**Background**

Our hospital research laboratory studies abdominal ultrasound scanning without a sonographer's hand on the probe. We build our own scanning rigs and need an eight-axis robot arm that stands beside the bed, holds an ordinary convex probe and moves it over the abdomen. It is for supervised research; medical approval isn't part of this job.

**Goals**

- Carry a 0.25 kg probe at least 700 mm from the base's turning axis, and sweep 80° to each side.
- Raise and lower it by 250 mm at that reach, at 30 mm/s or more.
- Tilt it to 90° from vertical in any heading, and turn it 150° each way about its own axis.
- Press straight down with up to 20 N, and measure the force along the probe.
- Yield at 27 N on the patient, whatever the control does.
- Stay in place when power fails, and let one person free the patient without power.

**Constraints**

- The stand has four M8 bolts on 230 x 116 mm. The fixed base must stay within 300 x 180 mm.
- One person carries the robot: 12 kg at most, without the control box.
- Our control box holds the drivers and gives 24 V and 5 V.
- The probe's head is 39 x 52 mm, its neck 33 x 36 mm. It goes in and out with its cable attached, without dismantling an axis.
- Indoor use. Gel and wiped-on disinfectant reach the probe end.
- Two robots a year.
- Cost aim: €15,000 each, without probe and control box.

# The design

**What the arm must bear**

The worst push should be 27 N at the probe's tip, but J2, and J5 in some poses, can still exceed it. The arm's own weight matters as much. I estimate 4.2 kg for the elbow and all beyond it, of which wrist and probe are 1.7 kg, and 9.5 kg for the whole robot.

**Design decisions**

1. **Keep the weight off the shoulder.** In a plain jointed arm of this reach, the shoulder would carry about 20 N m of weight when stretched. A gantry would load its motors less, but can't stand on a 300 x 180 mm base. I take two parallelograms, 270 mm and 350 mm long. They keep elbow box and wrist bracket level, so the shoulder feels the weight only through 270 mm times the sine of its lean: about 7 N m at 34.5° back. At 25.5° forward the probe is 796 mm from J1.

2. **Make the arm from stock.** Two robots a year can't pay for moulds or castings. Links and box sides are slotted aluminium profile, sawn and drilled, with screw heads sunk in the slots. Complicated shapes are sintered nylon, machined only where they fit other pieces. The cost aim decides both.

3. **Turn on one flat bearing.** At full reach the arm tips J1 with about 18 N m. A crossed roller bearing, 20 x 70 x 12 mm, takes that (2 × 18/0.0415 = 870 N against 8.35 kN static) in 12 mm of height, where a spaced pair of ball bearings would need a tall column. It sits in a milled aluminium plinth, 254 x 140 x 45 mm, and the cables rise through its centre.

4. **Let worms hold the arm.** Brakes would add parts and wiring. Single-start worms with a 4.8° lead hold without power while the mesh's friction stays above 0.08. Their cost is efficiency, estimated at 0.43.
   - J1: 84:1. The motor stalls at 0.4 × 84 × 0.43 = 14 N m; a ball clutch slips at 9.
   - J2: 40 × 72/15 = 192:1. It needs 7 N m for weight and 27 N × 0.22 m = 6 for a push, against 14 rated.
   - J3: 40 × 140/15 = 373:1. It needs 20 N × 0.35 m + 3.4 = 10.4 N m, against 11 rated. The 3.4 is the lift of decision 6. The J2 and J3 margins rest on estimates and must be measured.

   At 20 N m the J2 teeth carry 20/0.036 = 556 N on a 6 mm face, about 320 MPa in the pinion's roots. Sectors and pinions are therefore quenched and tempered 42CrMo4. The wheels are bronze.

5. **Slip at the wrist first.** Software can't be the only force limit. In J5, eight sprung balls of about 15 N each slip at 3 N m, or at 3.5 with the adjusting nut fully home. The wrist's weight adds about 0.8 N m, so the tightest setting gives (3.5 + 0.8)/0.16 = 27 N. J3's clutch follows at 28 to 33 N.

6. **Make a tripped elbow rise.** A slipping J3 would drop the arm on the patient. Two gas springs are bled until they exceed the weight by 3.4 N m, so a released arm goes up and lands on a polyurethane buffer. J3's four balls run on different circles and all re-engage only after a full turn, which is 39° of the arm.

7. **Give J2 no clutch.** The arm would fall if J2 slipped. Its driver current is limited instead. Without power, a screwdriver through the rear wedge turns the motor shaft; one turn backs the wrist off by 2π/192 × 270 = 9 mm.

8. **Use many small motors in the wrist.** Five NEMA 11 steppers would weigh nearly 1 kg. Fourteen 15 mm geared steppers weigh 190 g and share the work:
   - J4: four motors, 1.7 N m rated. This is 11 N sideways at 160 mm.
   - J5: four, 2.6 N m rated. Pressing with 20 N, the probe upright, needs at most 20 × 0.163 − 0.8 = 2.5.
   - J6: two, 1.3 N m rated, or 15 N sideways at the tip.
   - J7: two, 1.7 N m rated, against 20 N × 0.042 m = 0.84.
   - J8: two, 1.1 N m rated, against friction and cable drag.

   Gears are printed nylon, module 0.5, with stub teeth that tolerate printed centre distances. J4's two 30 x 37 mm bearings stand 16.5 mm apart and see 27 × 0.16/0.0165 = 262 N.

9. **Pass the probe through the last axis.** A side-opening holder would break the J8 bearing. The holder is a closed ring round an oval way of 41 x 53 mm, so the head passes from above with the cable on. Two clamp halves stay on the neck, and four set screws hold them.

10. **Measure force beside the probe.** The clamp sits in a printed cradle on four thin arms. Four reflective sensors read its lift, estimated at 0.19 mm for 27 N, on a white rubber membrane that it raises and that keeps gel out. Stops catch the cradle after 0.5 mm.

11. **Run the wiring inside.** One 26-core trunk, 7 mm thick, runs between the bars to a board in the bracket. Thin leads continue through the hollow J4 and J6 shafts. The probe's own cable hangs in an outside loop.

**Making**

- Milled aluminium: plinth, pivot plates and hinge plates, with both bearing seats of a plate cut in one set-up.
- Sawn and drilled: slotted profile. Coiled: clutch springs.
- Laser-cut: floor plate, bottom cover, cross plate, shims and sector blanks; the sectors are then hobbed.
- Turned: worms, pins, hubs and spacers. They need straight access and a grip for the second chucking.
- Hobbed: bronze wheels, straight through without a throat.
- Sintered nylon: drive cases, bracket, wrist links and gears. Bearing seats are bored afterwards.
- Bought: motors, bearings, gas springs, buffer, sockets, clutch balls and fasteners.

**Assembly and service**

1. Press each worm and its bearings into its case over an anvil.
2. Bolt bearing, J1 drive and clutch into the plinth from below.
3. Build the base box with the J2 drive and screw it to the bearing.
4. Lower in the first parallelogram; shim and dowel its pivot plates; add the front plate.
5. Add the elbow drive, upper bars, gas springs, sides and buffer.
6. Fit the bracket and its board, then the wrist, built from J4 outward.
7. Insert the probe and tie its cable.
8. Bleed the gas springs, then set J5 by its nut and J3 by its screws against a force gauge.

After a slip the axes are homed again on stops or marks, since there are no encoders.

**Check against the brief**

- Reach 700 mm, sweep 80°: met, 796 mm and 90°.
- Travel 250 mm: met, about 290 mm at 700 mm reach.
- Lift 30 mm/s: met on rated speed, 36 mm/s at the highest pose while J2 holds the reach at 700 mm.
- Tilt 90°, turn 150°: met by joint ranges, 70 + 45 = 115° and 180°. Clearance to the arm and the cable is to be tested.
- Press 20 N downward: not shown yet. With the probe upright, rated torque gives (11 − 3.4)/0.35 = 22 N at J3 and (2.6 + 0.8)/0.163 = 21 N at J5, both by estimate; a gauge must confirm them. Sideways J1 gives only 9 N at full reach.
- Measure force: to be tested.
- Yield at 27 N: missed in some poses. With the wrist level it is 27 N at the tightest, on an assumed friction that the gauge must confirm; with J5 30° down and J7 30° up the lever shrinks to 125 mm and the limit rises to about 33 N. J2 can push forward with (4 + 5.3)/0.244 = 38 N at full reach, and only the current limit in the control box holds it there. Going back, its 20 N m peak can pull with (20 − 5.3)/0.244 = 60 N. Before release, the probe needs a sprung mount that keeps hold of it and bears 20 N along it, but gives way at 27 N or less from any side. As it gives, a contact of its own must cut the motors' supply without the control's help, so that J2 can't push on. The model still lacks both this mount and its contact.
- Hold without power, free the patient: to be tested. J3 and J5 yield by hand; J2 needs the screwdriver. The wrist has no worms: unless its idle gear motors hold 0.8 N m at J5, it needs a brake.
- Base 300 x 180 mm: met, 254 x 150 over the sockets; their plugs must fit in the 30 mm left. The elbow sweeps about 250 mm behind J1.
- 12 kg: met by estimate, 9.5 kg.
- Stand, supply and probe fit: met, with four M8 on 230 x 116 mm, 24 V and 5 V, and a 41 x 53 mm way for the 39 x 52 mm head. Whether the control box gives 5 A at 24 V and 6 A at 5 V is to be asked.
- Gel and disinfectant: the sensor is sealed, to be tested; the arm boxes are open and must stay dry. The J7 and J8 motors and gears are open too, and need covers that the model lacks.
- Cost: not costed; quotes are still needed. Stock profile, sintered nylon, steppers and the absence of encoders serve it.

Two weak spots remain. The nylon pinions of J5 and J6 are loaded beyond long endurance at rated torque, so they must become brass or steel before release. J3 slips only just above J5, so both need the gauge.

design.py (build123d, millimetres) builds the pieces and their assembly, and ends with product, the parts list, where each made piece names the folder of its shop programs. Its other words: bodies: what moves as one, the first standing still; joins: how the copies of a body hold; joints: a tree, each at 0 in the pose drawn; stops: copies that meet at the end of a range; loops: pins that close a linkage; couples: gears, screws, belts and cables; cables: drawn only; order: each copy with the way it comes from, and how far; show: about six seconds of the product at work; stands: false if it is held, hung or bolted down; mounted: what a wall, door or bench holds; yearly: how many are made in a year; spec: the ratings, loads, sizes and flows of such a product; drives: what moves each axis; tools: tool points with their payload. Part 1 of 4:

FILE: design.py
"""Eight-axis ultrasound robot: a turning base, two parallelograms of slotted profile and a printed five-axis wrist."""
from collections import defaultdict
from contextlib import contextmanager
from functools import cache
from math import acos, asin, atan, copysign, cos, degrees, pi, radians, sin, sqrt, tan

from build123d import *

# ---------------------------------------------------------------- pose
SWING = -8  # J1; J4 turns back by as much
LEAN = 29.5  # J2, back from upright
RISE = 19.5  # J3, up from level

# ---------------------------------------------------------------- profile, 20 mm grid with 6 mm slots
CELL = 20
SLOT, LIP, SLOT_INSIDE, SLOT_DEEP, SLOT_FLOOR = 6.2, 1.8, 11, 6.1, 5.6
CORE_BORE, PROFILE_CORNER = 4.2, 1.5
TONGUE, TONGUE_DEEP = 6, 5.5  # of the printed pieces that key into a slot
LEVER_TONGUE = 5.5  # clear in its slot: the pivot pins and the cross plate locate the lever carrier

# ---------------------------------------------------------------- plinth and J1
PLINTH_L, PLINTH_W, PLINTH_H = 254, 140, 45
PLINTH_EDGE, EDGE_BREAK = 0.5, 0.3  # the radius of its upright edges, and the chamfer of milled rims
PLINTH_WALL, PLINTH_TOP, PLINTH_CORNER = 4, 7, 9  # hollow from below
PLINTH_PAD = (96, 50)  # the solid corners begin here
COVER_T, COVER_Z, COVER_PLAY, COVER_NOTCH, COVER_SCREWS = 1.5, 2, 0.4, 108, (204, 118)
STAND_THREAD, COVER_THREAD = 16, 8
STAND_BOLTS = (230, 116)  # four M8 from the stand
J1_X = 34
SWIVEL_BORE, SWIVEL_OD, SWIVEL_B, SWIVEL_PITCH = 20, 70, 12, 41.5  # crossed roller bearing RU42
SWIVEL_INNER_R, SWIVEL_OUTER_R, SWIVEL_Z = 14, 28.5, 28
SWIVEL_HOLE, SPACER_D, CABLE_BORE = 42, 36, 17
J1_WHEEL_Z = 21.5
J1_CASE_SCREWS, J1_CASE_DOWELS = ((-20, -11.5), (6, -11.5), (29.5, 6.3)), ((-24, -2), (12, -4))  # along and beside the worm
J1_CASE_END, J1_CASE_GRIP, J1_DRIVER_WAY = 34, 24, 8
STOP_R, STOP_PIN, STOP_GROOVE, STOP_ARC = 41, (6, 8), (8, 3), (-1, 181)  # a pin under the floor meets the ends of a groove 2.4 degrees past J1's range
SOCKET_X, SOCKET_Z, SOCKET_D = (-40, -75), 21, 20  # on the far wall

# ---------------------------------------------------------------- base box and lower parallelogram
BOX_HALF, BOX_H = 65, 60
BOX_INSIDE = BOX_HALF - CELL
FLOOR_Z, FLOOR_T = 46, 4
BASE_Z = FLOOR_Z + FLOOR_T
BASE_REAR, BASE_L = -153, 235
FRONT_T, REAR_T, WEDGE_L, WEDGE_H, WEDGE_HOLE = 10, 7, 36, 35, 22
RELEASE_HOLE = 8  # a screwdriver turns the J2 motor through it: each turn backs the wrist off by 9 mm
END_GRIP = 4  # plastic under the end plates' screw heads
FLOOR_SCREWS, FLOOR_DOWEL = (-133, -35, 62), -60
FLOOR_NOTCH = (-47, 18.5)  # clears the J2 motor and sector
SHOULDER_X, SHOULDER_Z = -32, BASE_Z + BOX_H / 2  # the pivot lies inside the box
LOWER_L, LOWER_GAP = 270, 58
BAR_END, BAR_GAP = 8, 30  # past the pivot; between the left and right bars
BAR_Y = (BAR_GAP + CELL) / 2
BAR_FACE = BAR_GAP / 2 + CELL
LOWER_RUNGS, FRONT_RUNGS, UPPER_RUNGS, RUNG_L = (50, 205), (90, 205), (60, 290), 36
TRUNK_D, SADDLE_TOP, BUNDLE_HALF = 7, 6.3, 5  # the trunk cable, and where it is tied in a rung
PIN_D, PIN_PRESS, PIN_COLLAR = 6, 0.03, 8.6
PLATE_T, PLATE_L, PLATE_SCREW_PITCH, PLATE_DOWELS = 7.5, 106, 46, (-14, 14)  # pivot plates
SHIM_T, HINGE_T = 0.5, 8  # a shim is picked to fill the gap behind its pivot plate, once the arm is in the box
PLATE_Y = BOX_INSIDE - HINGE_T
DOWEL_D, LONG_DOWEL, SHORT_DOWEL = 4, 20, 10  # they locate the plates, the base sides and the drives
OBLONG_L = 5  # a plate's second dowel stands in an oblong hole of the box side, which only keeps the plate from turning
RELIEF_D = 12  # behind a 696, clear of its inner ring
J2_FEET, J2_DOWELS = [(x, y) for x in (-13, 6) for y in (-27, 27)], [(-3.5, y) for y in (-27, 27)]  # from the worm wheel
SECTOR_DOWEL = 26  # from the pivot; at J2 it goes through both rear bars
J2_STOP, BUTTRESS_TOP, BUTTRESS_W = 56, 54, 16  # the front bars meet two buttresses while the sector is still in mesh

# ---------------------------------------------------------------- elbow box and upper parallelogram
ELBOW_L, ELBOW_REAR_PIVOT, ELBOW_PIVOT = 175, 52, 154  # from the box's rear end
UPPER_L, UPPER_GAP = 350, 40
UPPER_TAIL = 6  # of the upper bars behind the elbow's pivots, clear of the gas springs
ROW_LOW, ROW_MID, ROW_TOP = 10, 30, 50  # the slots of a box side
LOBE_R = 15
HINGE_HALF = (19.5, 26)  # half the length and height of a hinge plate
HINGE_SCREWS, HINGE_DOWELS = ((-6, 0), (14, 20), (14, -20)), (1, 15)  # from between the upper pivots
BUFFER_BACK, BUFFER_ROD_D, BUFFER = 15.5, 9, (20, 8.5, 16)  # behind the bottom pivot; outside, bore and length of the polyurethane spring
J3_STOP = 10.5  # the sector lands on the buffer here, which then gives 4 degrees
J3_LOW_STOP = -40.5  # its horn lands on the buffer's other side here, while the teeth are in mesh and the gas springs have stroke left
HORN_R, HORN_ARC, HORN_ROOT = 48, 7, 9  # the horn's reach from the top pivot, the degrees that its tip spans, and its root ahead of the pivot
WING_SCREWS, WING_DOWEL, WING_PIN = (14, 44), 29, (3, 16)
ANCHOR_X, LEVER_R, LEVER_ANGLE = 49.5, 17.8, 248  # gas springs: rear pin, and front pin about the top pivot
STRUT_Y, STRUT_EYE_T, STRUT_L, STRUT_STROKE, STRUT_FORCE = 28, 6, 110, 20, 270
LUG_HALF = STRUT_Y - STRUT_EYE_T / 2 - 0.2
STRUT_SLEEVE_L, LEVER_SLEEVE_L = 13.5, 10  # spacers beside the eyes
CROSS_AT, CROSS_L, CROSS_T = 98, 28, 4

# ---------------------------------------------------------------- worm drives of J1 to J3, module 1
WORM_D, WORM_THIN, WHEEL_THIN, WHEEL_B = 12, 0.04, 0.04, 8
LEAD_ANGLE = degrees(asin(1 / WORM_D))
WORM_LEAD = pi / cos(radians(LEAD_ANGLE))
WORM_REACH, J1_REACH = 26, 39  # from the motor's face to the wheel's axis
WORM_NOSE, J1_NOSE = 10, 18  # from the wheel's axis to the far bearing, whose seat is closed all round
WORM_THREAD, WORM_ROOM = (-6.5, 6), 6.6  # from the wheel's axis: the thread's ends, and the end of its room in the case
WORM_CHAMFER = 2  # each end of the thread is chamfered to its root over this length; the mesh takes 2.8 each way
WINDOW_HALF, WINDOW_LIP = (6, 4.5), 1.5  # the wheel's window in a case: over the thread and over the nose, and the wall at its rear end
ANVIL_WAY = 7  # an anvil backs the far bearing's inner ring through it while worm and near bearing are pressed in
WORM_SCREW_AT = 11.5
J1_TEETH, WHEEL_TEETH, PINION_TEETH, J2_TEETH, J3_TEETH = 84, 40, 15, 72, 140
J2_ARC, J3_ARC = (35, 15), (59 * 360 / J3_TEETH, 26)  # first tooth's angle, and teeth on the sector; J3 stays in mesh when the buffer is fully squeezed
ARM_THIN = 0.06  # spur teeth are cut this much thin
WHEEL_UP = 10.5  # the wheel's axis lies this far over the J2 pivot, and under the top J3 pivot
CHEEK_IN, CHEEK_OUT, CHEEK_WEB = -10.1, 15, -6
J2_CHEEK, J3_CHEEK = dict(thick=7, inner=10, radius=8, axle=40), dict(thick=4.5, inner=4.5, radius=6.5, axle=35)
J3_BRIDGE = (-3, 8)  # from the wheel's axis: a rib on the inner cheek bridges the driver's way to a motor screw
AXLE_D, SLEEVE_D, PINION_FROM = 5, 9, 7.8
AXLE_BUSH = (AXLE_D, 7, 5)  # wrapped bush
SECTOR_Y, SECTOR_T = 8.4, 6
GUARD_R, GUARD_T, GUARD_GAP, WHEEL_LIFT = 9, 3, 0.75, 3.2  # the guard round a pinion, its gap to the sector, and how far the wheel is lifted to slide in under it
NEMA11 = dict(side=28, length=51, pitch=23, thread=2.5, deep=2.5, corner=2.5, shaft=20, plate=6)  # NEMA 11 face
NEMA14 = dict(side=35, length=52, pitch=26, thread=3, deep=4, corner=4, shaft=22, plate=6.5)  # NEMA 14 face
NEMA_PILOT = 22

# ---------------------------------------------------------------- ball clutches
# They run in grease, with a friction of 0.12 in detent and bore: n balls of force F at radius r slip at n F r t / (1 - 0.12 t),
# where t is the tangent of the contact angle plus 6.8 degrees. Each is set against a force gauge at the probe.
J1_CLUTCH = dict(bore=35, ball=7.8, balls=6, mouth=5, detents=18, wire=1.2, outer=7, coils=4, fitted=11.4, free=12.85)  # 39 N a ball: 9 N m, 17 N sideways at the probe; set by shims
J3_CLUTCH = dict(circles=(11.1, 13.7, 12.4, 15), ball=4, mouth=3, wire=0.6, outer=3.8, coils=5, fitted=5.8, free=7.7)  # 15.3 N a ball: 1.4 N m, 13 at J3, 28 to 33 N upward at the probe; set by screws
J5_CLUTCH = dict(circle=20, ball=7.8, balls=4, mouth=5, detents=12, wire=1.143, outer=7.137, coils=8, fitted=19.8, free=21.336)  # 15.5 N a ball: 3 N m, 24 N at the probe; 3.5 N m, 27 N with the nut home
BALL_PLAY = 0.05  # in the reamed bores
SETTING_SHIM, DRILL_POINT = (7, 3.2, 0.5), 118  # an M3 washer under each J1 spring; the drill's point
J3_FACE, J3_BOSS, J3_DISC_R, J3_JOURNAL = 5.6, (18.5, -7.2), 17.5, 12  # the hub's detent face; radius and back of the wheel's boss
J3_WASHER, J3_SCREW, J3_THREAD = (17, 0.8), (5, 4), 5.5
J3_ROOT = 0.6  # the radius under the hardened face, and the wheel's lead-in that clears it
CIRCLIP_GROOVE, CIRCLIP_T = (11.5, 1.1), 1  # DIN 471, 12 x 1

# ---------------------------------------------------------------- wrist bracket, from its lower pivot
BRACKET_HALF, BRACKET_IN, BRACKET_NOSE, BRACKET_UNDER = 53, 37, 156, -6.5
BRACKET_WALL = (17, 22)
BRACKET_SEAT, BRACKET_RELIEF, SHOULDER_L = 40.6, 12.6, 30  # the pivot bearings begin here, on ISO 7379 shoulder screws
J4_X, J5_DROP = 100, 75
NUT_WASHER = (10, 5.3, 1)
L0_SCREWS = (80, 90)
JUNCTION_AT, JUNCTION_SIZE, JUNCTION_SCREWS, BOARD_T = (41, 0, 4), (30, 68), (-7, 27), 1.6
JUNCTION_OUTLETS = {"J4": (25.6, 4), "J5": (15.8, 4), "J6": (6, 4), "J7": (-3.8, 4), "J8": (-13.6, 4), "sensor": (-24.6, 6)}  # y, ways
SENSOR_PINS = ("F4", "F3", "F2", "F1", "GND", "+5V")  # pins 1 to 6 on both boards: the sensor's lead runs pin to pin

# ---------------------------------------------------------------- wrist, from the crossing of J4 and J5
MODULE, PINION_THIN, WRIST_THIN = 0.5, 0.02, 0.12  # printed teeth are drawn this much thin: the backlash comes off the wheels
STUB = 0.85  # their addendum, in modules: a mesh runs free until its centres are 0.2 too close
HUB_D, GLUE_GAP = 4.6, 0.03  # the pinions' brass hubs
GEAR_TEETH, SPUR_TEETH, J7_TEETH, RING_TEETH, BEVEL_TEETH = 120, 20, 160, 144, 18
GEAR_B, SPUR_B, LONG_B, RING_B = 6, 5, 21.5, 7  # face widths
MOTOR_R = MODULE * (GEAR_TEETH + SPUR_TEETH) / 2
GEAR_ROOM = 31.3
CAN_D, MOTOR_L, EAR_PITCH, EAR_T, PINION_AT = 15, 21, 20, 1, 1.5  # the geared steppers
GEARBOX_L, EAR_PILOT, CAN_SEAT = 10, 7.5, 15.05  # the cans of J4 and J6 sit in bored seats; the other motors are set by their drilled screw holes
BIG, MID, CHEEK_BEARING, SMALL = (30, 37, 4), (25, 32, 4), (6, 12, 4), (5, 8, 2.5)  # bearings 6706, 6705, MR126 and MR85
PIVOT_BEARING, WORM_NEAR, WORM_FAR = (6, 15, 5), (8, 16, 5), (5, 11, 5)  # bearings 696, 688, 685
L0_UNDER, L0_FLANGE, L0_TRAY, L0_TOP, L0_REAR, L0_FRONT, L0_HALF_L = 58.5, 68.5, 80, 100, -40, 53, 51
J4_BEARINGS, J4_MOTORS, J4_BORE = (59.5, 76), (45, 135, 225, 315), 20
COLLAR_D, COLLAR_H, COLLAR_SCREWS = 35, 8, (155, 205)
RIM_D, RIM_Z, TRAY_Z, NECK_D, NECK_Z = 87, (48.5, 57.5), 50, 80, 36
GEAR_A_Z, HEX_A, HEX_A_H, GEAR_SCREW_R = 50.5, 40, 3, 25.5
HOOD_R, DRUM_R, DRUM_HALF, WRIST_HALF, J5_MOTORS = 47, 33, 19, 40.8, (129, 177)
CHEEK_R, CHEEK_GAP, CLUTCH_COVER_Y, CLUTCH_COVER_T = 27, 0.3, WRIST_HALF + 0.25, 5
COVER_PEG, COVER_PEG_R, PEG_PLAY = (3, 4), 12, 0.6  # two pegs clock a cover on its cheek, so that the springs stand straight
J5_AXLE, J7_AXLE = (6, 90), (5, 65)  # ground shoulder screws, so that no bearing sits on a thread
WASHER_SEAT, WASHER_T = 2.6, 1.6  # the clutch nut comes home on the axle's shoulder, which limits the springs' force, and backs off 1.8
L2_FORK, L2_FLARE, L2_END, L2_HALF_H, L2_FLANGE_H, L2_PAD_H = 34.5, (41.5, 52), 65, 24, 34, 10
GEAR_C_X, HEX_C, J6_BEARING, J6_BORE = 58.5, 42, 72, 17
CLIP_GROOVE, CLIP_T = 22.5, 1.2  # crescent ring for a 25 mm shaft
L3_REAR, L3_HALF, L3_IN, L3_HOLE = 65.5, 35, 28.5, 25.4
J7_X, J7_Z, J7_PINION_ANGLE, J7_EAR_ANGLE, J7_ARC = 118, -38, 121.5, 42, (16, 39)  # the arc: teeth before the pinion and teeth in all
J7_UP, J7_DOWN = 30, 45
J7_BUSH_D, J7_BUSH_Y, J7_FLANGE = 7, 32.5, (9, 1)  # steel bushes in the arms of L3 carry the axle and clamp the inner rings
J7_STOP, PEG_R, PEG_D, PEG_L = 47, 16, 6, 3.5  # pegs on L4 meet the ends of two grooves in L3 while the sector is still in mesh
MARK_Z = (11.5, 14.5)
PROBE_X, L4_R, L4_UNDER, L4_TOP, L4_HALF = 160, 38, -36, 7, 27.8
GREASE_HOLE = (2, 312, -25)  # diameter, angle and height on the ring of L4
BEVEL_Z, J8_SPREAD, BOSS_END = -25.5, 20, -33.3
L4_BORE, J8_PLAY = 55.5, 0.1  # the holder's play in the bore and at each thrust face; all six faces of that stack are milled

# ---------------------------------------------------------------- probe holder; its radii are those of half rounds about two centres
OVAL, WAY_R = 6, 20.5  # the centres lie this far left and right; the probe's head passes the way
SLEEVE_R, HOLDER_TOP, HOLDER_FLANGE, HOLDER_SCREWS = (L4_BORE - J8_PLAY) / 2, 3, L4_UNDER + 0.2, (48, 14)  # the round sleeve that turns in L4
KEY_W, KEY_R, KEY_ANGLES = 5, 25.5, (35, 145, 215, 325)
HOLDER_NECK_R, SKIRT_R, SKIRT_IN, SKIRT_UNDER = 28, 29.5, 27.5, -55
SKIRT_HOLE_Z, ROOT_ANGLE, KEY_HOLE = -49.5, 80, 4.6  # a hex key reaches the set screws through the four largest holes
RINSE_HOLES, ARM_ANGLE, CRADLE_PIN = ((-45, 4), (-22.5, 2)), 67.5, (2.5, 6)  # from a set screw: two holes with their diameters, and a dowel
TROUGH, SENSOR_Z, SENSOR_T, MEMBRANE_Z, MEMBRANE_T = (21.8, 26.5), -39.5, 1, -43.2, 0.5  # the sensor board lies in a trough that a membrane seals
SENSOR_PLUG = (3.2, 9.25, 5.7)  # deep, wide, high; Molex PicoBlade
CRADLE_RING, FLEX_ARM, CRADLE_FRAME = (WAY_R, 22.7), (23.3, 25.3), (25.9, 27.4)  # inner and outer radii
RING_UNDER, ROOT_HALF, ANCHOR_SPAN, OVERLOAD = -52.7, 8.5, 13, 0.5  # roots and anchors in degrees; the ring meets a stop after so much
PROBE_NECK, NECK_TOP, CLAMP_GAP, CLAMP_AT, DIMPLE = (16.5, 18), -44.2, 1, (3.5, 22), 1  # half widths of the probe in its clamp; a clamp screw's head

# ---------------------------------------------------------------- fits, on the diameter
PLASTIC_PRESS, WIDE_PLASTIC_PRESS = 0.05, 0.08  # of metal in plastic, to 25 mm and over
SEAT_PRESS, JOURNAL_PRESS, METAL_PRESS, PUSH_FIT = 0.01, 0.004, 0.02, 0.03  # ball bearings M7 and k5, a bush or a knurl in metal, and the play of a journal
SUNK, FLUSH = 1, 0.3  # countersunk heads lie this deep: for 4 mm of thread in a slot nut, and elsewhere

PILOT = {2.2: 1.7, 2.9: 2.3, 3: 2.55}  # for screws that form their thread in nylon
CLEAR = {2.2: 2.5, 2.5: 2.9, 2.9: 3.4, 3: 3.4, 4: 4.5, 5: 5.5, 6: 6.6}
PITCH = {2.5: 0.45, 3: 0.5, 4: 0.7, 5: 0.8, 8: 1.25}
ADD, CUT, KEEP = Mode.ADD, Mode.SUBTRACT, Mode.INTERSECT
UP = (Align.CENTER, Align.CENTER, Align.MIN)
X, Y, Z = Vector(1, 0, 0), Vector(0, 1, 0), Vector(0, 0, 1)
SIDES = (1, -1)


# ================================================================ features
def polar(r, angle):
    return r * cos(radians(angle)), r * sin(radians(angle))


def four(pitches):
    return [(a * pitches[0] / 2, b * pitches[1] / 2) for a in SIDES for b in SIDES]


def upright(r, angle, y=0):
    """A point of the side view."""
    x, z = polar(r, angle)
    return Vector(x, y, z)


def frame(origin, z=Z, x=None):
    return Plane(origin=origin, z_dir=z, x_dir=x).location


def side(y):
    """Sketch plane with x forward and z up; it extrudes toward -y."""
    return Plane.XZ.offset(-y)


def block(xs, ys, zs, mode=ADD):
    with Locations((sum(xs) / 2, sum(ys) / 2, sum(zs) / 2)):
        Box(*(abs(b - a) for a, b in (xs, ys, zs)), mode=mode)


def rod(d, start, end, mode=ADD):
    way = Vector(end) - Vector(start)
    with Locations(frame(start, way)):
        Cylinder(d / 2, way.length, align=UP, mode=mode)


def bore(d, start, end):
    rod(d, start, end, CUT)


def outline(*corners, mode=ADD):
    """A closed outline in the open sketch; a third number rounds that corner."""
    face = Face(Wire.make_polygon([c[:2] for c in corners]))
    for x, y, radius in (c for c in corners if len(c) == 3):
        face = face.fillet_2d(radius, [face.vertices().sort_by_distance((x, y, 0))[0]])
    add(face if face.normal_at().Z > 0 else -face, mode=mode)


def lathe(*corners):
    """An outline of (radius, z), revolved about z."""
    with BuildPart() as turned:
        with BuildSketch(Plane.XZ):
            outline(*corners)
        revolve(axis=Axis.Z)
    return turned.part


def tube(outer, inner, low, high):
    return lathe((inner / 2, low), (outer / 2, low), (outer / 2, high), (inner / 2, high))


def seat(d, depth, *mouths, lead=0.4):
    """A bore with a lead-in chamfer; z of each mouth looks out of it."""
    with Locations(*mouths):
        add(lathe((0, 0), (d / 2 + lead, 0), (d / 2, -lead), (d / 2, -depth), (0, -depth)), mode=CUT)


def tight(bearing):
    """Its seat in nylon, as bored."""
    return bearing[1] - (PLASTIC_PRESS if bearing[1] <= 25 else WIDE_PLASTIC_PRESS)


def sink(d, depth, *places):
    """A plain hole down -z of each place; a negative depth goes up."""
    with Locations(*places):
        bore(d, (0, 0, 0), (0, 0, -depth))


def tapped(d, depth, *places):
    """A blind thread, drilled three pitches deeper."""
    sink(d, depth, *places)
    sink(round(d - PITCH[d], 1), depth + 3 * PITCH[d], *places)


def countersink(d, depth, *places, sunk=SUNK):
    """For an ISO 10642 screw."""
    r = CLEAR[d] / 2
    with Locations(*places):
        add(lathe((0, 0), (1.12 * d + sunk, 0), (r, r - 1.12 * d - sunk), (r, -depth), (0, -depth)), mode=CUT)


def toothed(module, teeth, thin, first=0, count=None, addendum=1):
    """Involute teeth at 20 degrees, the first one centred on that angle; with a count, a sector of so many."""
    pitch = module * teeth / 2
    base, tip, root = pitch * cos(radians(20)), pitch + addendum * module, pitch - 1.25 * module
    roll = lambda r: tan(acos(base / r)) - acos(base / r)
    half = lambda r: degrees((pi * module / 2 - thin) / (2 * pitch) + roll(pitch) - roll(max(r, base)))
    low, step, edges = max(base, root), 360 / teeth, []
    for k in range(count or teeth):
        at = lambda r, way: polar(r, first + k * step + way * half(r))
        for way in SIDES:
            edges.append(Edge.make_three_point_arc(*(at(r, way) for r in (low, (low + tip) / 2, tip))))
            if low > root:
                edges.append(Edge.make_line(at(root, way), at(low, way)))
        edges.append(Edge.make_three_point_arc(at(tip, -1), at(tip, 0), at(tip, 1)))
        if k + 1 != count:
            edges.append(Edge.make_three_point_arc(at(root, 1), polar(root, first + (k + 0.5) * step), polar(root, first + (k + 1) * step - half(root))))
    if count:
        edges += [Edge.make_line((0, 0), polar(root, angle)) for angle in (first - half(root), first + (count - 1) * step + half(root))]
    face = Face(Wire(edges))
    return face if face.normal_at().Z > 0 else -face


# ================================================================ bought parts
def hex_socket(across, top, depth):
    with BuildSketch(Plane.XY.offset(top)) as key:
        RegularPolygon(across / 2, 6, major_radius=False)
    extrude(key.sketch, amount=-depth, mode=CUT)


def shank(d, length):
    return (0, -length), (0.38 * d, -length), (d / 2, 0.12 * d - length)


@cache
def make_cap_screw(d, length):
    """ISO 4762."""
    head, key = {2.5: (4.5, 2), 3: (5.5, 2.5), 4: (7, 3)}[d]
    with BuildPart() as screw:
        add(lathe(*shank(d, length), (d / 2, 0), (head / 2, 0), (head / 2, 0.9 * d), (0.45 * head, d), (0, d)))
        hex_socket(key, d, 0.55 * d)
    return screw.part


@cache
def make_button_screw(d, length):
    """ISO 7380."""
    head, high, key = 1.9 * d, 0.55 * d, {3: 2, 5: 3}[d]
    with BuildPart() as screw:
        add(lathe(*shank(d, length), (d / 2, 0), (head / 2, 0), (head / 2, 0.15 * high), (0.38 * head, 0.65 * high, 0.4 * d), (0.2 * head, high), (0, high)))
        hex_socket(key, high, 0.6 * high)
    return screw.part


@cache
def make_countersunk_screw(d, length):
    """ISO 10642."""
    with BuildPart() as screw:
        add(lathe(*shank(d, length), (d / 2, -0.62 * d), (1.12 * d, 0), (0, 0)))
        hex_socket(0.625 * d, 0, 0.44 * d)
    return screw.part


SHOULDERS = {5: (4, 2, 8, 9, 4), 6: (5, 2.4, 9.5, 10, 4.5)}  # thread, its start and end past the shoulder, head's diameter and height


@cache
def make_shoulder_screw(d, length):
    """ISO 7379; its head bears on z = 0."""
    size, start, end, head, high = SHOULDERS[d]
    neck, r = 0.385 * size, d / 2
    with BuildPart() as screw:
        add(lathe(*shank(size, length + end), (size / 2, -length - start), (neck, -length - start), (neck, -length), (r - 0.2, -length), (r, 0.2 - length),
                  (r, 0), (head / 2, 0), (head / 2, high - 0.4), (head / 2 - 0.4, high), (0, high)))
        hex_socket(r, high, 0.4 * d)
    return screw.part


@cache
def make_set_screw(d, length):
    """ISO 4026."""
    with BuildPart() as screw:
        add(lathe(*shank(d, length), (d / 2, 0), (0, 0)))
        hex_socket(d / 2, 0, 0.52 * d)
    return screw.part


@cache
def make_tapping_screw(d, length):
    """Pan head with a cross recess."""
    head, high = 1.9 * d, 0.83 * d
    with BuildPart() as screw:
        add(lathe((0, -length), (0.1 * d, -length), (d / 2, 0.8 * d - length), (d / 2, 0), (head / 2, 0), (head / 2, 0.58 * high), (0.33 * head, high), (0, high)))
        with BuildSketch(Plane.XY.offset(high)):
            Rectangle(0.55 * head, 0.13 * head)
            Rectangle(0.13 * head, 0.55 * head)
        extrude(amount=-0.54 * high, mode=CUT)
    return screw.part


@cache
def make_lock_nut(d):
    """ISO 10511."""
    across, high, top = {4: (7, 3.2, 5), 5: (8, 4.7, 6.2)}[d]
    with BuildPart() as nut:
        with BuildSketch():
            RegularPolygon(across / 2, 6, major_radius=False)
        extrude(amount=top)
        add(lathe((d / 2, 0), (across / 2, 0), (0.6 * across, 0.13 * high), (0.6 * across, 0.87 * high), (across / 2, high), (0.47 * across, high), (0.4 * across, top), (d / 2, top)), mode=KEEP)
    return nut.part


@cache
def make_dowel(d, length):
    """ISO 2338."""
    return lathe((0, 0), (0.4 * d, 0), (d / 2, d / 10), (d / 2, length - d / 10), (0.4 * d, length), (0, length))


@cache
def make_sleeve(outer, inner, length):
    return tube(outer, inner, 0, length)


def make_cable_bush():
    """Its collar lies on z = 0."""
    r = (CABLE_BORE + PLASTIC_PRESS) / 2
    return lathe((r - 1, -15), (r - 0.3, -15), (r, -14), (r, 0), (r + 1.2, 0), (r + 1.2, 1.5), (r - 1, 1.5, 1.2))


@cache
def make_axle_bush():
    inner, outer, length = AXLE_BUSH[0] / 2 + 0.015, (AXLE_BUSH[1] + METAL_PRESS) / 2, AXLE_BUSH[2]
    return lathe((inner, 0), (outer - 0.2, 0), (outer, 0.6), (outer, length - 0.6), (outer - 0.2, length), (inner, length))


@cache
def make_cable_tie():
    """Drawn tight round the cables, which run along x, and the saddle of a rung."""
    low = -TRUNK_D / 2
    with BuildPart() as tie:
        with BuildSketch(Plane.YZ):
            for grow, mode in ((1, ADD), (0, CUT)):
                outline(*[(s * (BUNDLE_HALF + grow), low - grow, grow - low) for s in SIDES], *[(-s * (BUNDLE_HALF + grow), SADDLE_TOP + grow, grow + 0.5) for s in SIDES], mode=mode)
        extrude(amount=1.25, both=True)
        block((-2.35, 2.35), (-2.5, 2.5), (SADDLE_TOP, SADDLE_TOP + 3.6))
    return tie.part


@cache
def make_insert(d, length):
    """Heat-set."""
    return tube(d + 1, d, -length, 0)


@cache
def make_ball(d):
    with BuildPart() as ball:
        Sphere(d / 2)
    return ball.part


def shoulder(size):
    """Outside diameter of a ball bearing's inner ring."""
    return size[0] + 0.32 * (size[1] - size[0])


@cache
def make_inner_ring(size):
    half = [(size[0] / 2, 0.2), (size[0] / 2 + 0.2, 0), (shoulder(size) / 2, 0)]
    return lathe(*half, *[(r, size[2] - z) for r, z in half[::-1]])


@cache
def make_outer_ring(size):
    """With the balls and the shields, which lie below its faces."""
    inside, land, outside, edge = shoulder(size) / 2 + 0.2, (sum(size[:2]) - shoulder(size)) / 2, size[1] / 2, 0.2
    half = [(inside, edge), (land, edge), (land, 0), (outside - edge, 0), (outside, edge)]
    return lathe(*half, *[(r, size[2] - z) for r, z in half[::-1]])


def swivel_track(r):
    """The V in which the crossed rollers run."""
    return (r, SWIVEL_B / 2 - 3.4), (r + 3.4, SWIVEL_B / 2), (r, SWIVEL_B / 2 + 3.4)


def make_swivel_outer_ring():
    r = SWIVEL_PITCH / 2 + 0.25
    with BuildPart() as ring:
        add(lathe((r, 0), *swivel_track(r), (r, SWIVEL_B), (SWIVEL_OD / 2 - 0.6, SWIVEL_B), (SWIVEL_OD / 2, SWIVEL_B - 0.6), (SWIVEL_OD / 2, 0.6), (SWIVEL_OD / 2 - 0.6, 0)))
        with PolarLocations(SWIVEL_OUTER_R, 6):
            bore(CLEAR[3], (0, 0, 0), (0, 0, SWIVEL_B))
            bore(6.5, (0, 0, 0), (0, 0, 3.3))
    return ring.part


def make_swivel_inner_ring():
    r = SWIVEL_PITCH / 2
    with BuildPart() as ring:
        add(lathe((SWIVEL_BORE / 2, 0), (r, 0), *swivel_track(r), (r, SWIVEL_B), (SWIVEL_BORE / 2, SWIVEL_B)))
        with PolarLocations(SWIVEL_INNER_R, 6):
            bore(3, (0, 0, 0), (0, 0, SWIVEL_B))
    return ring.part


@cache
def make_slot_nut():
    """M4, for a 6 mm slot; its shoulders lie on z = 0."""
    with BuildPart() as nut:
        with BuildSketch(Plane.YZ):
            half = [(2.9, 0.8), (2.9, 0), (5, 0), (5, -1.6), (2.9, -3.7)]
            outline(*half, *[(-y, z) for y, z in half[::-1]])
        extrude(amount=5.75, both=True)
        bore(4, (0, 0, -4), (0, 0, 1))
    return nut.part


@cache
def make_e_clip():
    """DIN 6799, size 5."""
    with BuildPart() as clip:
        with BuildSketch():
            Circle(5.5)
            Circle(2.5, mode=CUT)
            outline((0, 2.05), (1.5, 2.05), (6, 3.4), (6, -3.4), (1.5, -2.05), (0, -2.05), mode=CUT)
        extrude(amount=0.7)
    return clip.part


def make_circlip():
    """DIN 471, as it sits in its groove."""
    inner = CIRCLIP_GROOVE[0] / 2
    with BuildPart() as clip:
        with BuildSketch():
            with Locations((0, 0.35)):
                Circle(inner + 1.45)
            outline((-5, -3.5), (5, -3.5), (5, -10), (-5, -10))
            Circle(inner + 3.3, mode=KEEP)
            Circle(inner, mode=CUT)
            Rectangle(3.3, 20, align=(Align.CENTER, Align.MAX), mode=CUT)
            with Locations(*[(s * 3.35, -6.55) for s in SIDES]):
                Circle(0.85, mode=CUT)
        extrude(amount=CIRCLIP_T)
    return clip.part


def make_crescent_ring():
    with BuildPart() as clip:
        with BuildSketch():
            Circle(14)
            Circle(CLIP_GROOVE / 2, mode=CUT)
            outline((0, 10.6), (4, 10.6), (15, 14), (15, -14), (4, -10.6), (0, -10.6), mode=CUT)
        extrude(amount=CLIP_T)
    return clip.part


def nema_screws(size):
    return four([size["pitch"]] * 2)


def make_stepper(size):
    """Face on z = 0, body below, plug at -y."""
    wide, long = size["side"], size["length"]
    with BuildPart() as motor:
        for shrink, low, high in ((0, -7, 0), (0.6, 8 - long, -7), (0, -long, 8 - long)):  # front cap, stack, rear cap
            with BuildSketch(Plane.XY.offset(low)) as section:
                Rectangle(wide - shrink, wide - shrink)
                chamfer(section.vertices(), size["corner"] + shrink)
            extrude(amount=high - low)
        add(tube(NEMA_PILOT, 12, 0, 2))
        block((-5, 5), (-wide / 2 - 4, -wide / 2), (1 - long, 7 - long))
        bore(5.06, (0, 0, 0), (0, 0, -long))
        sink(size["thread"], size["deep"], *nema_screws(size))
    return motor.part


def make_stepper_shaft(size):
    """With its flat at -x, and a screwdriver's slot in its rear end."""
    end, rear = size["shaft"], 0.5 - size["length"]
    with BuildPart() as shaft:
        add(lathe((0, rear), (2.5, rear), (2.5, end - 0.3), (2.2, end), (0, end)))
        block((-3, -2), (-3, 3), (end - 15, end), CUT)
        block((-3, 3), (-0.5, 0.5), (rear, rear + 1.5), CUT)
    return shaft.part


@cache
def make_gear_motor():
    """15 mm stepper with a spur gearbox: face on z = 0, ears along x, terminals at +y."""
    with BuildPart() as motor:
        with BuildSketch():
            SlotCenterToCenter(EAR_PITCH, 4.4)
        extrude(amount=-EAR_T)
        block((-6, 6), (-5, 5), (-GEARBOX_L, 0))
        add(lathe((0, -MOTOR_L), (CAN_D / 2 - 0.6, -MOTOR_L), (CAN_D / 2, 0.6 - MOTOR_L), (CAN_D / 2, -GEARBOX_L), (0, -GEARBOX_L)))
        block((-4, 4), (6, 9.6), (-MOTOR_L, 7 - MOTOR_L))
        bore(3.06, (0, 0, 0), (0, 0, -6))
        sink(2.4, EAR_T, *[(s * EAR_PITCH / 2, 0) for s in SIDES])
    return motor.part


@cache
def make_gear_motor_shaft():
    with BuildPart() as shaft:
        add(lathe((0, -5.9), (1.5, -5.9), (1.5, 6.7), (1.2, 7), (0, 7)))
        block((-2, 2), (1, 2), (PINION_AT, 7), CUT)
    return shaft.part


def strut_eye(x, way):
    rod(12, (x, 0, -STRUT_EYE_T / 2), (x, 0, STRUT_EYE_T / 2))
    block((x, x + 13 * way), (-4.8, 4.8), (-STRUT_EYE_T / 2, STRUT_EYE_T / 2))
    rod(10.8, (x + 13 * way, 0, 0), (x + 16 * way, 0, 0))
    bore(PIN_D + 0.1, (x, 0, -4), (x, 0, 4))


@cache
def make_strut_tube():
    """Gas spring 6/15; its eye is the origin."""
    end = STRUT_STROKE + 46
    with BuildPart() as cylinder:
        with Locations(frame((0, 0, 0), X)):
            add(lathe((0, 16), (7.5, 16, 2), (7.5, end - 10), (6.9, end - 9), (7.5, end - 8), (7.5, end, 1.5), (3.05, end), (3.05, 22), (0, 22)))
        strut_eye(0, 1)
    return cylinder.part


@cache
def make_strut_rod():
    with BuildPart() as piston:
        rod(6, (-16, 0, 0), (24 + STRUT_STROKE - STRUT_L, 0, 0))
        strut_eye(0, -1)
    return piston.part


def make_panel_socket(*circles):
    """Round, keyed, M20 x 1; the panel's front is z = 0. circles: (radius, contacts)."""
    with BuildPart() as socket:
        add(lathe((0, -16), (8, -16), (8, -12), (SOCKET_D / 2, -12), (SOCKET_D / 2, 0), (12.5, 0), (12.5, 2.5), (10, 2.5), (10, 9.5), (9.5, 10), (8.5, 10), (8.5, 2), (0, 2)))
        block((-1, 1), (7.5, 8.8), (2, 9))
        for radius, count in circles:
            with PolarLocations(radius, count):
                rod(1, (0, 0, 2), (0, 0, 8))
    return socket.part


@cache
def make_socket_nut():
    with BuildPart() as nut:
        with BuildSketch():
            RegularPolygon(11.5, 6, major_radius=False)
            Circle(SOCKET_D / 2, mode=CUT)
        extrude(amount=3)
    return nut.part


@cache
def make_board_plug(wide, deep, high):
    """A side-entry socket with its keyed plug in it; the lead leaves along +x from x = 0."""
    with BuildPart() as plug:
        block((-deep, -1.5), (-wide / 2, wide / 2), (0, high))
        block((-1.5, 0), (0.8 - wide / 2, wide / 2 - 0.8), (0.4, high - 0.6))
        block((-3, -0.3), (-1.5, 1.5), (high - 0.6, high + 0.5))
    return plug.part


def make_sensor_plug():
    """An upright socket with its keyed plug in it."""
    deep, wide, high = SENSOR_PLUG
    with BuildPart() as plug:
        Box(deep, wide, high - 1.5, align=UP)
        Box(deep - 0.6, wide - 1.2, high, align=UP)
        block((deep / 2 - 0.5, deep / 2), (-1.5, 1.5), (0, high))
    return plug.part


def make_probe():
    """Convex abdominal probe, with its cable boot."""
    handle = [(NECK_TOP, 15, 16.5), (-25, 15, 16), (-5, 15, 15.5), (5, 14, 14.5)]
    head = [(SKIRT_UNDER - 1.5, 18, 20), (-62, 19.5, 24), (-72, 19.5, 26), (-82, 18.5, 26)]
    with BuildPart() as probe:
        for rows in (handle, head):
            for z, a, b in rows:
                with BuildSketch(Plane.XY.offset(z)):
                    Ellipse(a, b)
            loft()
        with BuildSketch(Plane.XY.offset(SKIRT_UNDER)):
            Ellipse(*PROBE_NECK)
        extrude(amount=NECK_TOP - SKIRT_UNDER)
        with BuildSketch(Plane.XY.offset(SKIRT_UNDER)):
            Ellipse(*head[0][1:])
        extrude(amount=-1.5)
        for z, a, b in (head[-1], (-86, 14.5, 20.5), (-88, 6, 9)):  # the lens
            with BuildSketch(Plane.XY.offset(z)):
                Ellipse(a, b)
        loft()
        add(lathe((0, 5), (13.6, 5), (8.7, 17, 12), (4.7, 60, 1), (0, 60)))
    return probe.part


# ================================================================ profiles
def profile_section(cells):
    """20 mm thick along the sketch's x, so many cells high."""
    face, floor = CELL / 2, CELL / 2 - SLOT_DEEP
    half = [(SLOT / 2, face), (SLOT / 2, face - LIP), (SLOT_INSIDE / 2, face - LIP), (SLOT_INSIDE / 2, floor + (SLOT_INSIDE - SLOT_FLOOR) / 2), (SLOT_FLOOR / 2, floor)]
    void = [(face - LIP, 2.7), (6.2, 2.7), (2.8, 6.1)]
    void += [(-x, y) for x, y in void[::-1]]
    rows = [(k - (cells - 1) / 2) * CELL for k in range(cells)]
    with BuildSketch() as section:
        RectangleRounded(CELL, cells * CELL, PROFILE_CORNER)
        with Locations(*[Pos(0, row) * Rot(0, 0, 90 * s) for row in rows for s in SIDES], Pos(0, rows[-1]), Pos(0, rows[0]) * Rot(0, 0, 180)):
            outline(*half, *[(-x, y) for x, y in half[::-1]], mode=CUT)
        with Locations(*[(0, row) for row in rows]):
            Circle(CORE_BORE / 2, mode=CUT)
        for row in rows[1:]:
            with Locations((0, row - CELL / 2)):
                outline(*void, *[(x, -y) for x, y in void[::-1]], mode=CUT)
    return section.sketch


BASE_ROWS = (-CELL, 0, CELL)
BASE_PLATE_X = SHOULDER_X + LOWER_GAP / 2
PLATE_SCREWS = (-PLATE_SCREW_PITCH, 0, PLATE_SCREW_PITCH)
ELBOW_PLATE_X, BUFFER_X = ELBOW_REAR_PIVOT + LOWER_GAP / 2, ELBOW_PIVOT - BUFFER_BACK
ELBOW_HOLES = ([(ELBOW_PLATE_X + x, ROW_LOW) for x in PLATE_SCREWS] + [(ELBOW_PIVOT + x, ROW_MID + z) for x, z in HINGE_SCREWS]
               + [(BUFFER_X, ROW_LOW), (ANCHOR_X, ROW_TOP)] + [(x, ROW_MID) for x in WING_SCREWS])
ELBOW_DOWELS = [(ELBOW_PLATE_X + PLATE_DOWELS[0], ROW_LOW, DOWEL_D), (ELBOW_PIVOT + HINGE_DOWELS[0], ROW_MID, DOWEL_D), (WING_DOWEL, ROW_MID, WING_PIN[0])]
OBLONGS = {"Base side": [(BASE_PLATE_X - BASE_REAR + PLATE_DOWELS[1], 0)], "Elbow side": [(ELBOW_PLATE_X + PLATE_DOWELS[1], ROW_LOW - ROW_MID), (ELBOW_PIVOT + HINGE_DOWELS[1], 0)]}
# cells, from, to, screw holes (x, z) and reamed holes (x, z, d); the screws and dowels lie sunk in the slots
PROFILES = {
    "Base side": (3, 0, BASE_L, [(BASE_PLATE_X - BASE_REAR + x, 0) for x in PLATE_SCREWS], [(BASE_PLATE_X - BASE_REAR + PLATE_DOWELS[0], 0, DOWEL_D)]),
    "Elbow side": (3, 0, ELBOW_L, [(x, z - ROW_MID) for x, z in ELBOW_HOLES], [(x, z - ROW_MID, d) for x, z, d in ELBOW_DOWELS]),
    "Rear bar": (2, -BAR_END, LOWER_L + BAR_END, [(x, s * CELL / 2) for x in LOWER_RUNGS for s in SIDES], [(x, 0, PIN_D) for x in (0, SECTOR_DOWEL, LOWER_L)]),
    "Front bar": (1, -BAR_END, LOWER_L + BAR_END, [(x, 0) for x in FRONT_RUNGS], [(x, 0, PIN_D) for x in (0, LOWER_L)]),
    "Upper bar": (1, -UPPER_TAIL, UPPER_L + BAR_END, [(x, 0) for x in UPPER_RUNGS], [(x, 0, PIN_D) for x in (0, UPPER_L)]),
}
END_THREAD, FLOOR_DOWEL_MOUTH = 14, (FLOOR_DOWEL - BASE_REAR, 0, -BOX_H / 2)


def drilled_profile(name):
    cells, start, end, screws, reamed = PROFILES[name]
    with BuildPart() as bar:
        with BuildSketch(Plane.YZ.offset(start)):
            add(profile_section(cells))
        extrude(amount=end - start)
        sink(CLEAR[3], CELL, *[frame((x, CELL / 2, z), Y) for x, z in screws])
        for x, z, d in reamed:
            bore(d, (x, -CELL, z), (x, CELL, z))
        if name in OBLONGS:
            with BuildSketch(side(CELL / 2)):
                with Locations(*OBLONGS[name]):
                    SlotOverall(OBLONG_L, DOWEL_D)
            extrude(amount=CELL, mode=CUT)
    return bar.part


@cache
def make_base_side():
    with BuildPart() as bar:
        add(drilled_profile("Base side"))
        sink(5, END_THREAD, *[frame((x, 0, z), way) for x, way in ((0, -X), (BASE_L, X)) for z in BASE_ROWS])
        sink(DOWEL_D, -CELL, FLOOR_DOWEL_MOUTH)
    return bar.part


@cache
def make_elbow_side():
    return drilled_profile("Elbow side")


@cache
def make_rear_bar():
    return drilled_profile("Rear bar")


@cache
def make_front_bar():
    return drilled_profile("Front bar")


@cache
def make_upper_bar():
    return drilled_profile("Upper bar")


def tongues(xs, z, screws, face=BAR_GAP / 2, wide=TONGUE):
    """Keys that lie in the slots left and right, with pilots for the screws that come through the profiles."""
    for s in SIDES:
        with BuildSketch(Plane.YZ.offset(xs[0])) as key:
            half = [(face - 1, wide / 2), (face + TONGUE_DEEP - 0.5, wide / 2), (face + TONGUE_DEEP, wide / 2 - 0.5)]
            outline(*[(s * y, z + h) for y, h in half], *[(s * y, z - h) for y, h in half[::-1]])
        extrude(key.sketch, amount=xs[1] - xs[0])
        sink(PILOT[2.9], 11.5, *[frame((x, s * (face + TONGUE_DEEP), z), s * Y) for x in screws])


def rung(rows):
    high = rows[-1] + CELL / 2 - 1
    with BuildPart() as part:
        with BuildSketch(side(BAR_GAP / 2)):
            RectangleRounded(RUNG_L, 2 * high, 2)
        extrude(amount=BAR_GAP)
        with BuildSketch(Plane.YZ):
            RectangleRounded(15, 2 * high - 8, 4)  # the cables' way
        extrude(amount=RUNG_L, both=True, mode=CUT)
        for z in rows:
            tongues((-RUNG_L / 2, RUNG_L / 2), z, [0])
    return part.part


@cache
def make_rung():
    """With a saddle for a cable tie."""
    with BuildPart() as part:
        add(rung([0]))
        block((-4, 4), (-7.5, 7.5), (0, CELL), CUT)
        with BuildSketch(Plane.YZ):
            with Locations((0, (SADDLE_TOP + TRUNK_D / 2) / 2)):
                RectangleRounded(2 * BUNDLE_HALF, SADDLE_TOP - TRUNK_D / 2, 0.8)
        extrude(amount=6, both=True)
    return part.part


def make_wide_rung():
    return rung([-CELL / 2, CELL / 2])


# ================================================================ plinth and base box
def wheel_distance(teeth):
    return WORM_D / 2 + teeth * WORM_LEAD / pi / 2


J1_DRIVE = frame((J1_X, 0, J1_WHEEL_Z), Y, X)  # a drive's frame: origin in the wheel, worm along x and below it
J1_CASE_HOLES, J1_DOWEL_HOLES = ([(J1_X + x, z - wheel_distance(J1_TEETH)) for x, z in points] for points in (J1_CASE_SCREWS, J1_CASE_DOWELS))

J1_DOWEL_DEEP = 4.5  # in the plinth
J1_MOTOR_RELIEF = (J1_X - J1_REACH - NEMA14["length"] / 2, -46, NEMA14["length"] + 18, 40)  # middle and size


def notched(half_l, half_w, notch_x, notch_y, radius):
    """A rectangle without its four corners."""
    quarter = [(half_l, notch_y, radius), (notch_x, notch_y, 3), (notch_x, half_w, radius)]
    half = quarter + [(-x, y, r) for x, y, r in quarter[::-1]]
    with BuildSketch() as shape:
        outline(*half, *[(x, -y, r) for x, y, r in half[::-1]])
    return shape.sketch


def plinth_room():
    return notched(PLINTH_L / 2 - PLINTH_WALL, PLINTH_W / 2 - PLINTH_WALL, *PLINTH_PAD, PLINTH_CORNER)


def cover_outline(play=0.0):
    return notched(PLINTH_L / 2 - 2.5 - play, PLINTH_W / 2 - 2.5 - play, COVER_NOTCH - play, PLINTH_PAD[1] + 1 - play, 4.5)


def make_plinth():
    ceiling, register = PLINTH_H - PLINTH_TOP, SWIVEL_Z + SWIVEL_B
    with BuildPart() as plinth:
        Box(PLINTH_L, PLINTH_W, PLINTH_H, align=UP)
        fillet(plinth.edges().filter_by(Axis.Z), PLINTH_EDGE)
        extrude(plinth_room(), amount=ceiling, mode=CUT)
        extrude(cover_outline(), amount=COVER_Z + COVER_T, mode=CUT)
        levels = plinth.edges().group_by(Axis.Z)
        chamfer(levels[0] + levels[-1], EDGE_BREAK)
        with BuildSketch(Plane.XY.offset(ceiling)):
            with Locations(J1_MOTOR_RELIEF[:2]):
                RectangleRounded(*J1_MOTOR_RELIEF[2:], PLINTH_CORNER)
        extrude(amount=register - ceiling, mode=CUT)
        with Locations((J1_X, 0)):
            bore(SWIVEL_OD, (0, 0, ceiling), (0, 0, register))
            bore(SWIVEL_HOLE, (0, 0, register), (0, 0, PLINTH_H))
            with PolarLocations(SWIVEL_OUTER_R, 6):
                bore(3, (0, 0, register), (0, 0, PLINTH_H))
        with BuildSketch(Plane.XY.offset(PLINTH_H)):
            with Locations((J1_X, 0)):
                SlotArc(Edge.make_three_point_arc(*[polar(STOP_R, a) for a in (STOP_ARC[0], 90, STOP_ARC[1])]), STOP_GROOVE[0])
        extrude(amount=-STOP_GROOVE[1], mode=CUT)
        sink(3, PLINTH_TOP, *[(x, y, PLINTH_H) for x, y in J1_CASE_HOLES])
        sink(DOWEL_D, PLINTH_TOP, *[(x, y, PLINTH_H) for x, y in J1_DOWEL_HOLES])
        tapped(8, STAND_THREAD, *[frame((x, y, 0), -Z) for x, y in four(STAND_BOLTS)])
        tapped(3, COVER_THREAD, *[frame((x, y, COVER_Z + COVER_T), -Z) for x, y in four(COVER_SCREWS)])
        sink(SOCKET_D + 0.5, PLINTH_WALL, *[frame((x, PLINTH_W / 2, SOCKET_Z), Y) for x in SOCKET_X])
    return plinth.part


def make_bottom_cover():
    with BuildPart() as cover:
        extrude(cover_outline(COVER_PLAY), amount=COVER_T)
        with GridLocations(*COVER_SCREWS, 2, 2):
            Hole(CLEAR[3] / 2)
    return cover.part


SPACER_H, SPACER_PILOT = FLOOR_Z - SWIVEL_Z - SWIVEL_B, 3


def spacer_outline():
    pilot = SWIVEL_BORE / 2 - 0.02
    half = [(pilot - 0.4, -SPACER_PILOT), (pilot, 0.4 - SPACER_PILOT), (pilot, 0), (SPACER_D / 2, 0)]
    return half + [(r, SPACER_H - z) for r, z in half[::-1]]


def make_swivel_spacer():
    """Its pilots centre the floor plate on the bearing."""
    with BuildPart() as spacer:
        add(turned_pin(spacer_outline()))
        Hole(CABLE_BORE / 2)
        with PolarLocations(SWIVEL_INNER_R, 6):
            bore(CLEAR[3], (0, 0, 0), (0, 0, SPACER_H))
    return spacer.part


def pinion_offset(teeth):
    """How far the wheel's axis lies behind the pivot of a sector."""
    return sqrt(((teeth + PINION_TEETH) / 2) ** 2 - WHEEL_UP**2)


J2_WHEEL_X, J3_WHEEL_X = SHOULDER_X - pinion_offset(J2_TEETH), ELBOW_PIVOT - pinion_offset(J3_TEETH)
FLOOR_BORE = SWIVEL_BORE + 0.2
FLOOR_SINKS = [(x, s * (BOX_HALF - CELL / 2)) for x in FLOOR_SCREWS for s in SIDES]
FLOOR_THREADS, J2_DOWEL_HOLES = ([(J2_WHEEL_X + x, y) for x, y in points] for points in (J2_FEET, J2_DOWELS))
FLOOR_REAMED = [(x, y, DOWEL_D) for x, y in J2_DOWEL_HOLES + [(FLOOR_DOWEL, s * (BOX_HALF - CELL / 2)) for s in SIDES]] + [(0, STOP_R, STOP_PIN[0])]


def floor_blank():
    front, wide, (end, half) = BASE_REAR + BASE_L, BOX_HALF - 1, FLOOR_NOTCH
    with BuildSketch() as blank:
        outline((BASE_REAR, -wide, 2), (front, -wide, 2), (front, wide, 2), (BASE_REAR, wide, 2), (BASE_REAR, half, 2), (end, half, 3), (end, -half, 3), (BASE_REAR, -half, 2))
        Circle(FLOOR_BORE / 2, mode=CUT)
    return blank.sketch


def make_floor_plate():
    with BuildPart() as floor:
        extrude(floor_blank(), amount=FLOOR_T)
        with PolarLocations(SWIVEL_INNER_R, 6):
            Hole(CLEAR[3] / 2)
        sink(4, -FLOOR_T, *FLOOR_THREADS)
        for x, y, d in FLOOR_REAMED:
            sink(d, -FLOOR_T, (x, y))
        countersink(4, FLOOR_T, *[frame((x, y, 0), -Z) for x, y in FLOOR_SINKS])
    return floor.part


END_SCREWS = [(s * (BOX_HALF - CELL / 2), BOX_H / 2 + z) for s in SIDES for z in BASE_ROWS]


def end_screw_holes(way):
    heads = [frame((way * END_GRIP, y, z), way * X) for y, z in END_SCREWS]
    sink(CLEAR[5], END_GRIP, *heads)
    sink(10, -WEDGE_L, *heads)


def make_front_plate():
    lean, pivot = 90 + LEAN - J2_STOP, Vector(SHOULDER_X + LOWER_GAP - BASE_REAR - BASE_L, 0, BOX_H / 2)
    face = pivot + upright(CELL / 2, lean - 90)  # of a front bar at its stop
    pad = [(face.X + (z - face.Z) / tan(radians(lean)), z) for z in (BUTTRESS_TOP, BUTTRESS_TOP - 10)]
    with BuildPart() as plate:
        block((0, FRONT_T), (-BOX_HALF, BOX_HALF), (-FLOOR_T, BOX_H))
        chamfer(plate.faces().sort_by(Axis.X)[-1].edges(), 0.6)
        for s in SIDES:
            with BuildSketch(side(s * BAR_Y)):
                outline((0, BUTTRESS_TOP), *pad, (0, 14))
            extrude(amount=BUTTRESS_W / 2, both=True)
        end_screw_holes(1)
    return plate.part


def make_rear_wedge():
    knee, tip = (-REAR_T, BOX_H - WEDGE_H), (-WEDGE_L, BOX_H - 1.5)
    slope = Vector(tip[0] - knee[0], 0, tip[1] - knee[1])
    with BuildPart() as wedge:
        with BuildSketch(side(BOX_HALF)):
            outline((0, -FLOOR_T), (-REAR_T, -FLOOR_T), knee, tip, (-WEDGE_L, BOX_H), (0, BOX_H))
        extrude(amount=2 * BOX_HALF)
        with BuildSketch(side(BOX_INSIDE)):  # hollow between the side profiles
            outline((0, knee[1] + 2), (0, BOX_H), (REAR_T + 0.5 - WEDGE_L, BOX_H))
        extrude(amount=2 * BOX_INSIDE, mode=CUT)
        sink(WEDGE_HOLE, 10, frame(Vector(knee[0], 0, knee[1]) + slope * 0.45, slope.cross(Y)))
        sink(RELEASE_HOLE, REAR_T, frame((0, 0, BOX_H / 2 + WHEEL_UP - wheel_distance(WHEEL_TEETH)), X))
        end_screw_holes(-1)
    return wedge.part


# ================================================================ pivots
PIVOT_SEAT = PIVOT_BEARING[1] - SEAT_PRESS


def pivot_seats(points):
    """Seats of 696 bearings, open to z = 0."""
    sink(PIVOT_SEAT, -PIVOT_BEARING[2], *points)
    sink(RELIEF_D, -HINGE_T, *points)
    seat(PIVOT_SEAT, 1, *[frame((*p, 0), -Z) for p in points])


PLATE_SEATS, HINGE_SEATS = [(s * LOWER_GAP / 2, 0) for s in SIDES], [(0, s * UPPER_GAP / 2) for s in SIDES]


def pivot_outline():
    with BuildSketch() as shape:
        RectangleRounded(PLATE_L, CELL, 3)
    return shape.sketch


@cache
def make_pivot_plate():
    with BuildPart() as plate:
        extrude(pivot_outline(), amount=PLATE_T)
        pivot_seats(PLATE_SEATS)
        sink(3, -PLATE_T, *[(x, 0) for x in PLATE_SCREWS])
        sink(DOWEL_D, -PLATE_T, *[(x, 0) for x in PLATE_DOWELS])
    return plate.part


SHIM_HOLES = [(x, 0, CLEAR[4]) for x in PLATE_SCREWS + PLATE_DOWELS]


@cache
def make_plate_shim():
    with BuildPart() as shim:
        extrude(pivot_outline(), amount=SHIM_T)
        for x, y, d in SHIM_HOLES:
            sink(d, -SHIM_T, (x, y))
    return shim.part


BUFFER_HOLES = [(-BUFFER_BACK, y) for _, y in HINGE_SEATS]  # one plate serves both sides


def hinge_outline():
    with BuildSketch() as shape:
        RectangleRounded(2 * HINGE_HALF[0], 2 * HINGE_HALF[1], 2)
        with Locations(*HINGE_SEATS):
            Circle(LOBE_R)
        fillet([v for v in shape.vertices() if 13 < abs(v.X) < 14], 4.5)
    return shape.sketch


@cache
def make_hinge_plate():
    with BuildPart() as plate:
        extrude(hinge_outline(), amount=HINGE_T)
        pivot_seats(HINGE_SEATS)
        sink(3, -HINGE_T, *HINGE_SCREWS)
        sink(CLEAR[3], -HINGE_T, *BUFFER_HOLES)
        sink(DOWEL_D, -HINGE_T, *[(x, 0) for x in HINGE_DOWELS])
    return plate.part


def pin_outline(length):
    """(radius, z) from the pressed end to the journal's end; z = 0 is the bar's face."""
    press, journal, gap = (PIN_D + PIN_PRESS) / 2, (PIN_D + JOURNAL_PRESS) / 2, PLATE_Y - BAR_FACE
    end = gap + PIVOT_BEARING[2]
    return [(press - 0.4, -length), (press, 0.8 - length), (press, 0), (PIN_COLLAR / 2, 0), (PIN_COLLAR / 2, gap), (journal, gap), (journal, end - 0.4), (journal - 0.4, end)]


def turned_pin(corners):
    return lathe((0, corners[0][1]), *corners, (0, corners[-1][1]))


PIN_L, SECTOR_PIN_L = CELL - 0.2, BAR_FACE - 3


@cache
def make_pivot_pin():
    return turned_pin(pin_outline(PIN_L))


@cache
def make_sector_pin():
    """Long enough to centre a sector between the bars."""
    return turned_pin(pin_outline(SECTOR_PIN_L))


TIE_HALF, ANCHOR_HALF, TIE_THREAD = PLATE_Y, BOX_INSIDE + SLOT_DEEP, 10


def tie_rod(half, d=PIN_D):
    r = d / 2
    with BuildPart() as tie:
        add(turned_pin([(r - 0.3, -half), (r, 0.3 - half), (r, half - 0.3), (r - 0.3, half)]))
        tapped(3, TIE_THREAD, *[frame((0, 0, s * half), s * Z) for s in SIDES])
    return tie.part


def make_tie():
    """Faced to the width measured between the bracket's cheeks, so that it doesn't load the bearings."""
    return tie_rod(TIE_HALF)


def make_buffer_rod():
    """It also ties the hinge plates, and is faced to the width measured between them."""
    return tie_rod(TIE_HALF, BUFFER_ROD_D)


def make_anchor_rod():
    return tie_rod(ANCHOR_HALF)


LEVER_GROOVE, LEVER_HALF, CLIP_SLOT = STRUT_Y + STRUT_EYE_T / 2 + 0.2, STRUT_Y + 6, (5, 0.75)


def make_lever_pin():
    """With grooves for DIN 6799 clips, size 5."""
    r, floor, flank = PIN_D / 2, CLIP_SLOT[0] / 2, LEVER_GROOVE + CLIP_SLOT[1]
    half = [(r, LEVER_GROOVE), (floor, LEVER_GROOVE), (floor, flank), (r, flank), (r, LEVER_HALF - 0.4), (r - 0.4, LEVER_HALF)]
    return turned_pin([(a, -z) for a, z in half[::-1]] + half)


CROSS_SINKS = [(0, s * BAR_Y) for s in SIDES]


def cross_blank():
    with BuildSketch() as blank:
        RectangleRounded(CROSS_L, 2 * BAR_FACE, 3)
    return blank.sketch


def make_cross_plate():
    with BuildPart() as plate:
        extrude(cross_blank(), amount=CROSS_T)
        countersink(4, CROSS_T, *[(x, y, CROSS_T) for x, y in CROSS_SINKS])
        Hole(CLEAR[2.9] / 2)
    return plate.part


# ================================================================ worm drives
WORM_TIP, WORM_ROOT = WORM_D / 2 + 1, WORM_D / 2 - 1.25
GROOVE_FLOOR = WORM_LEAD / 2 + WORM_THIN - 2.5 * tan(radians(20))
WORM_BORE_L = 23
RUN_OUT = 0.8  # for the reamer, at the floor of the far seat
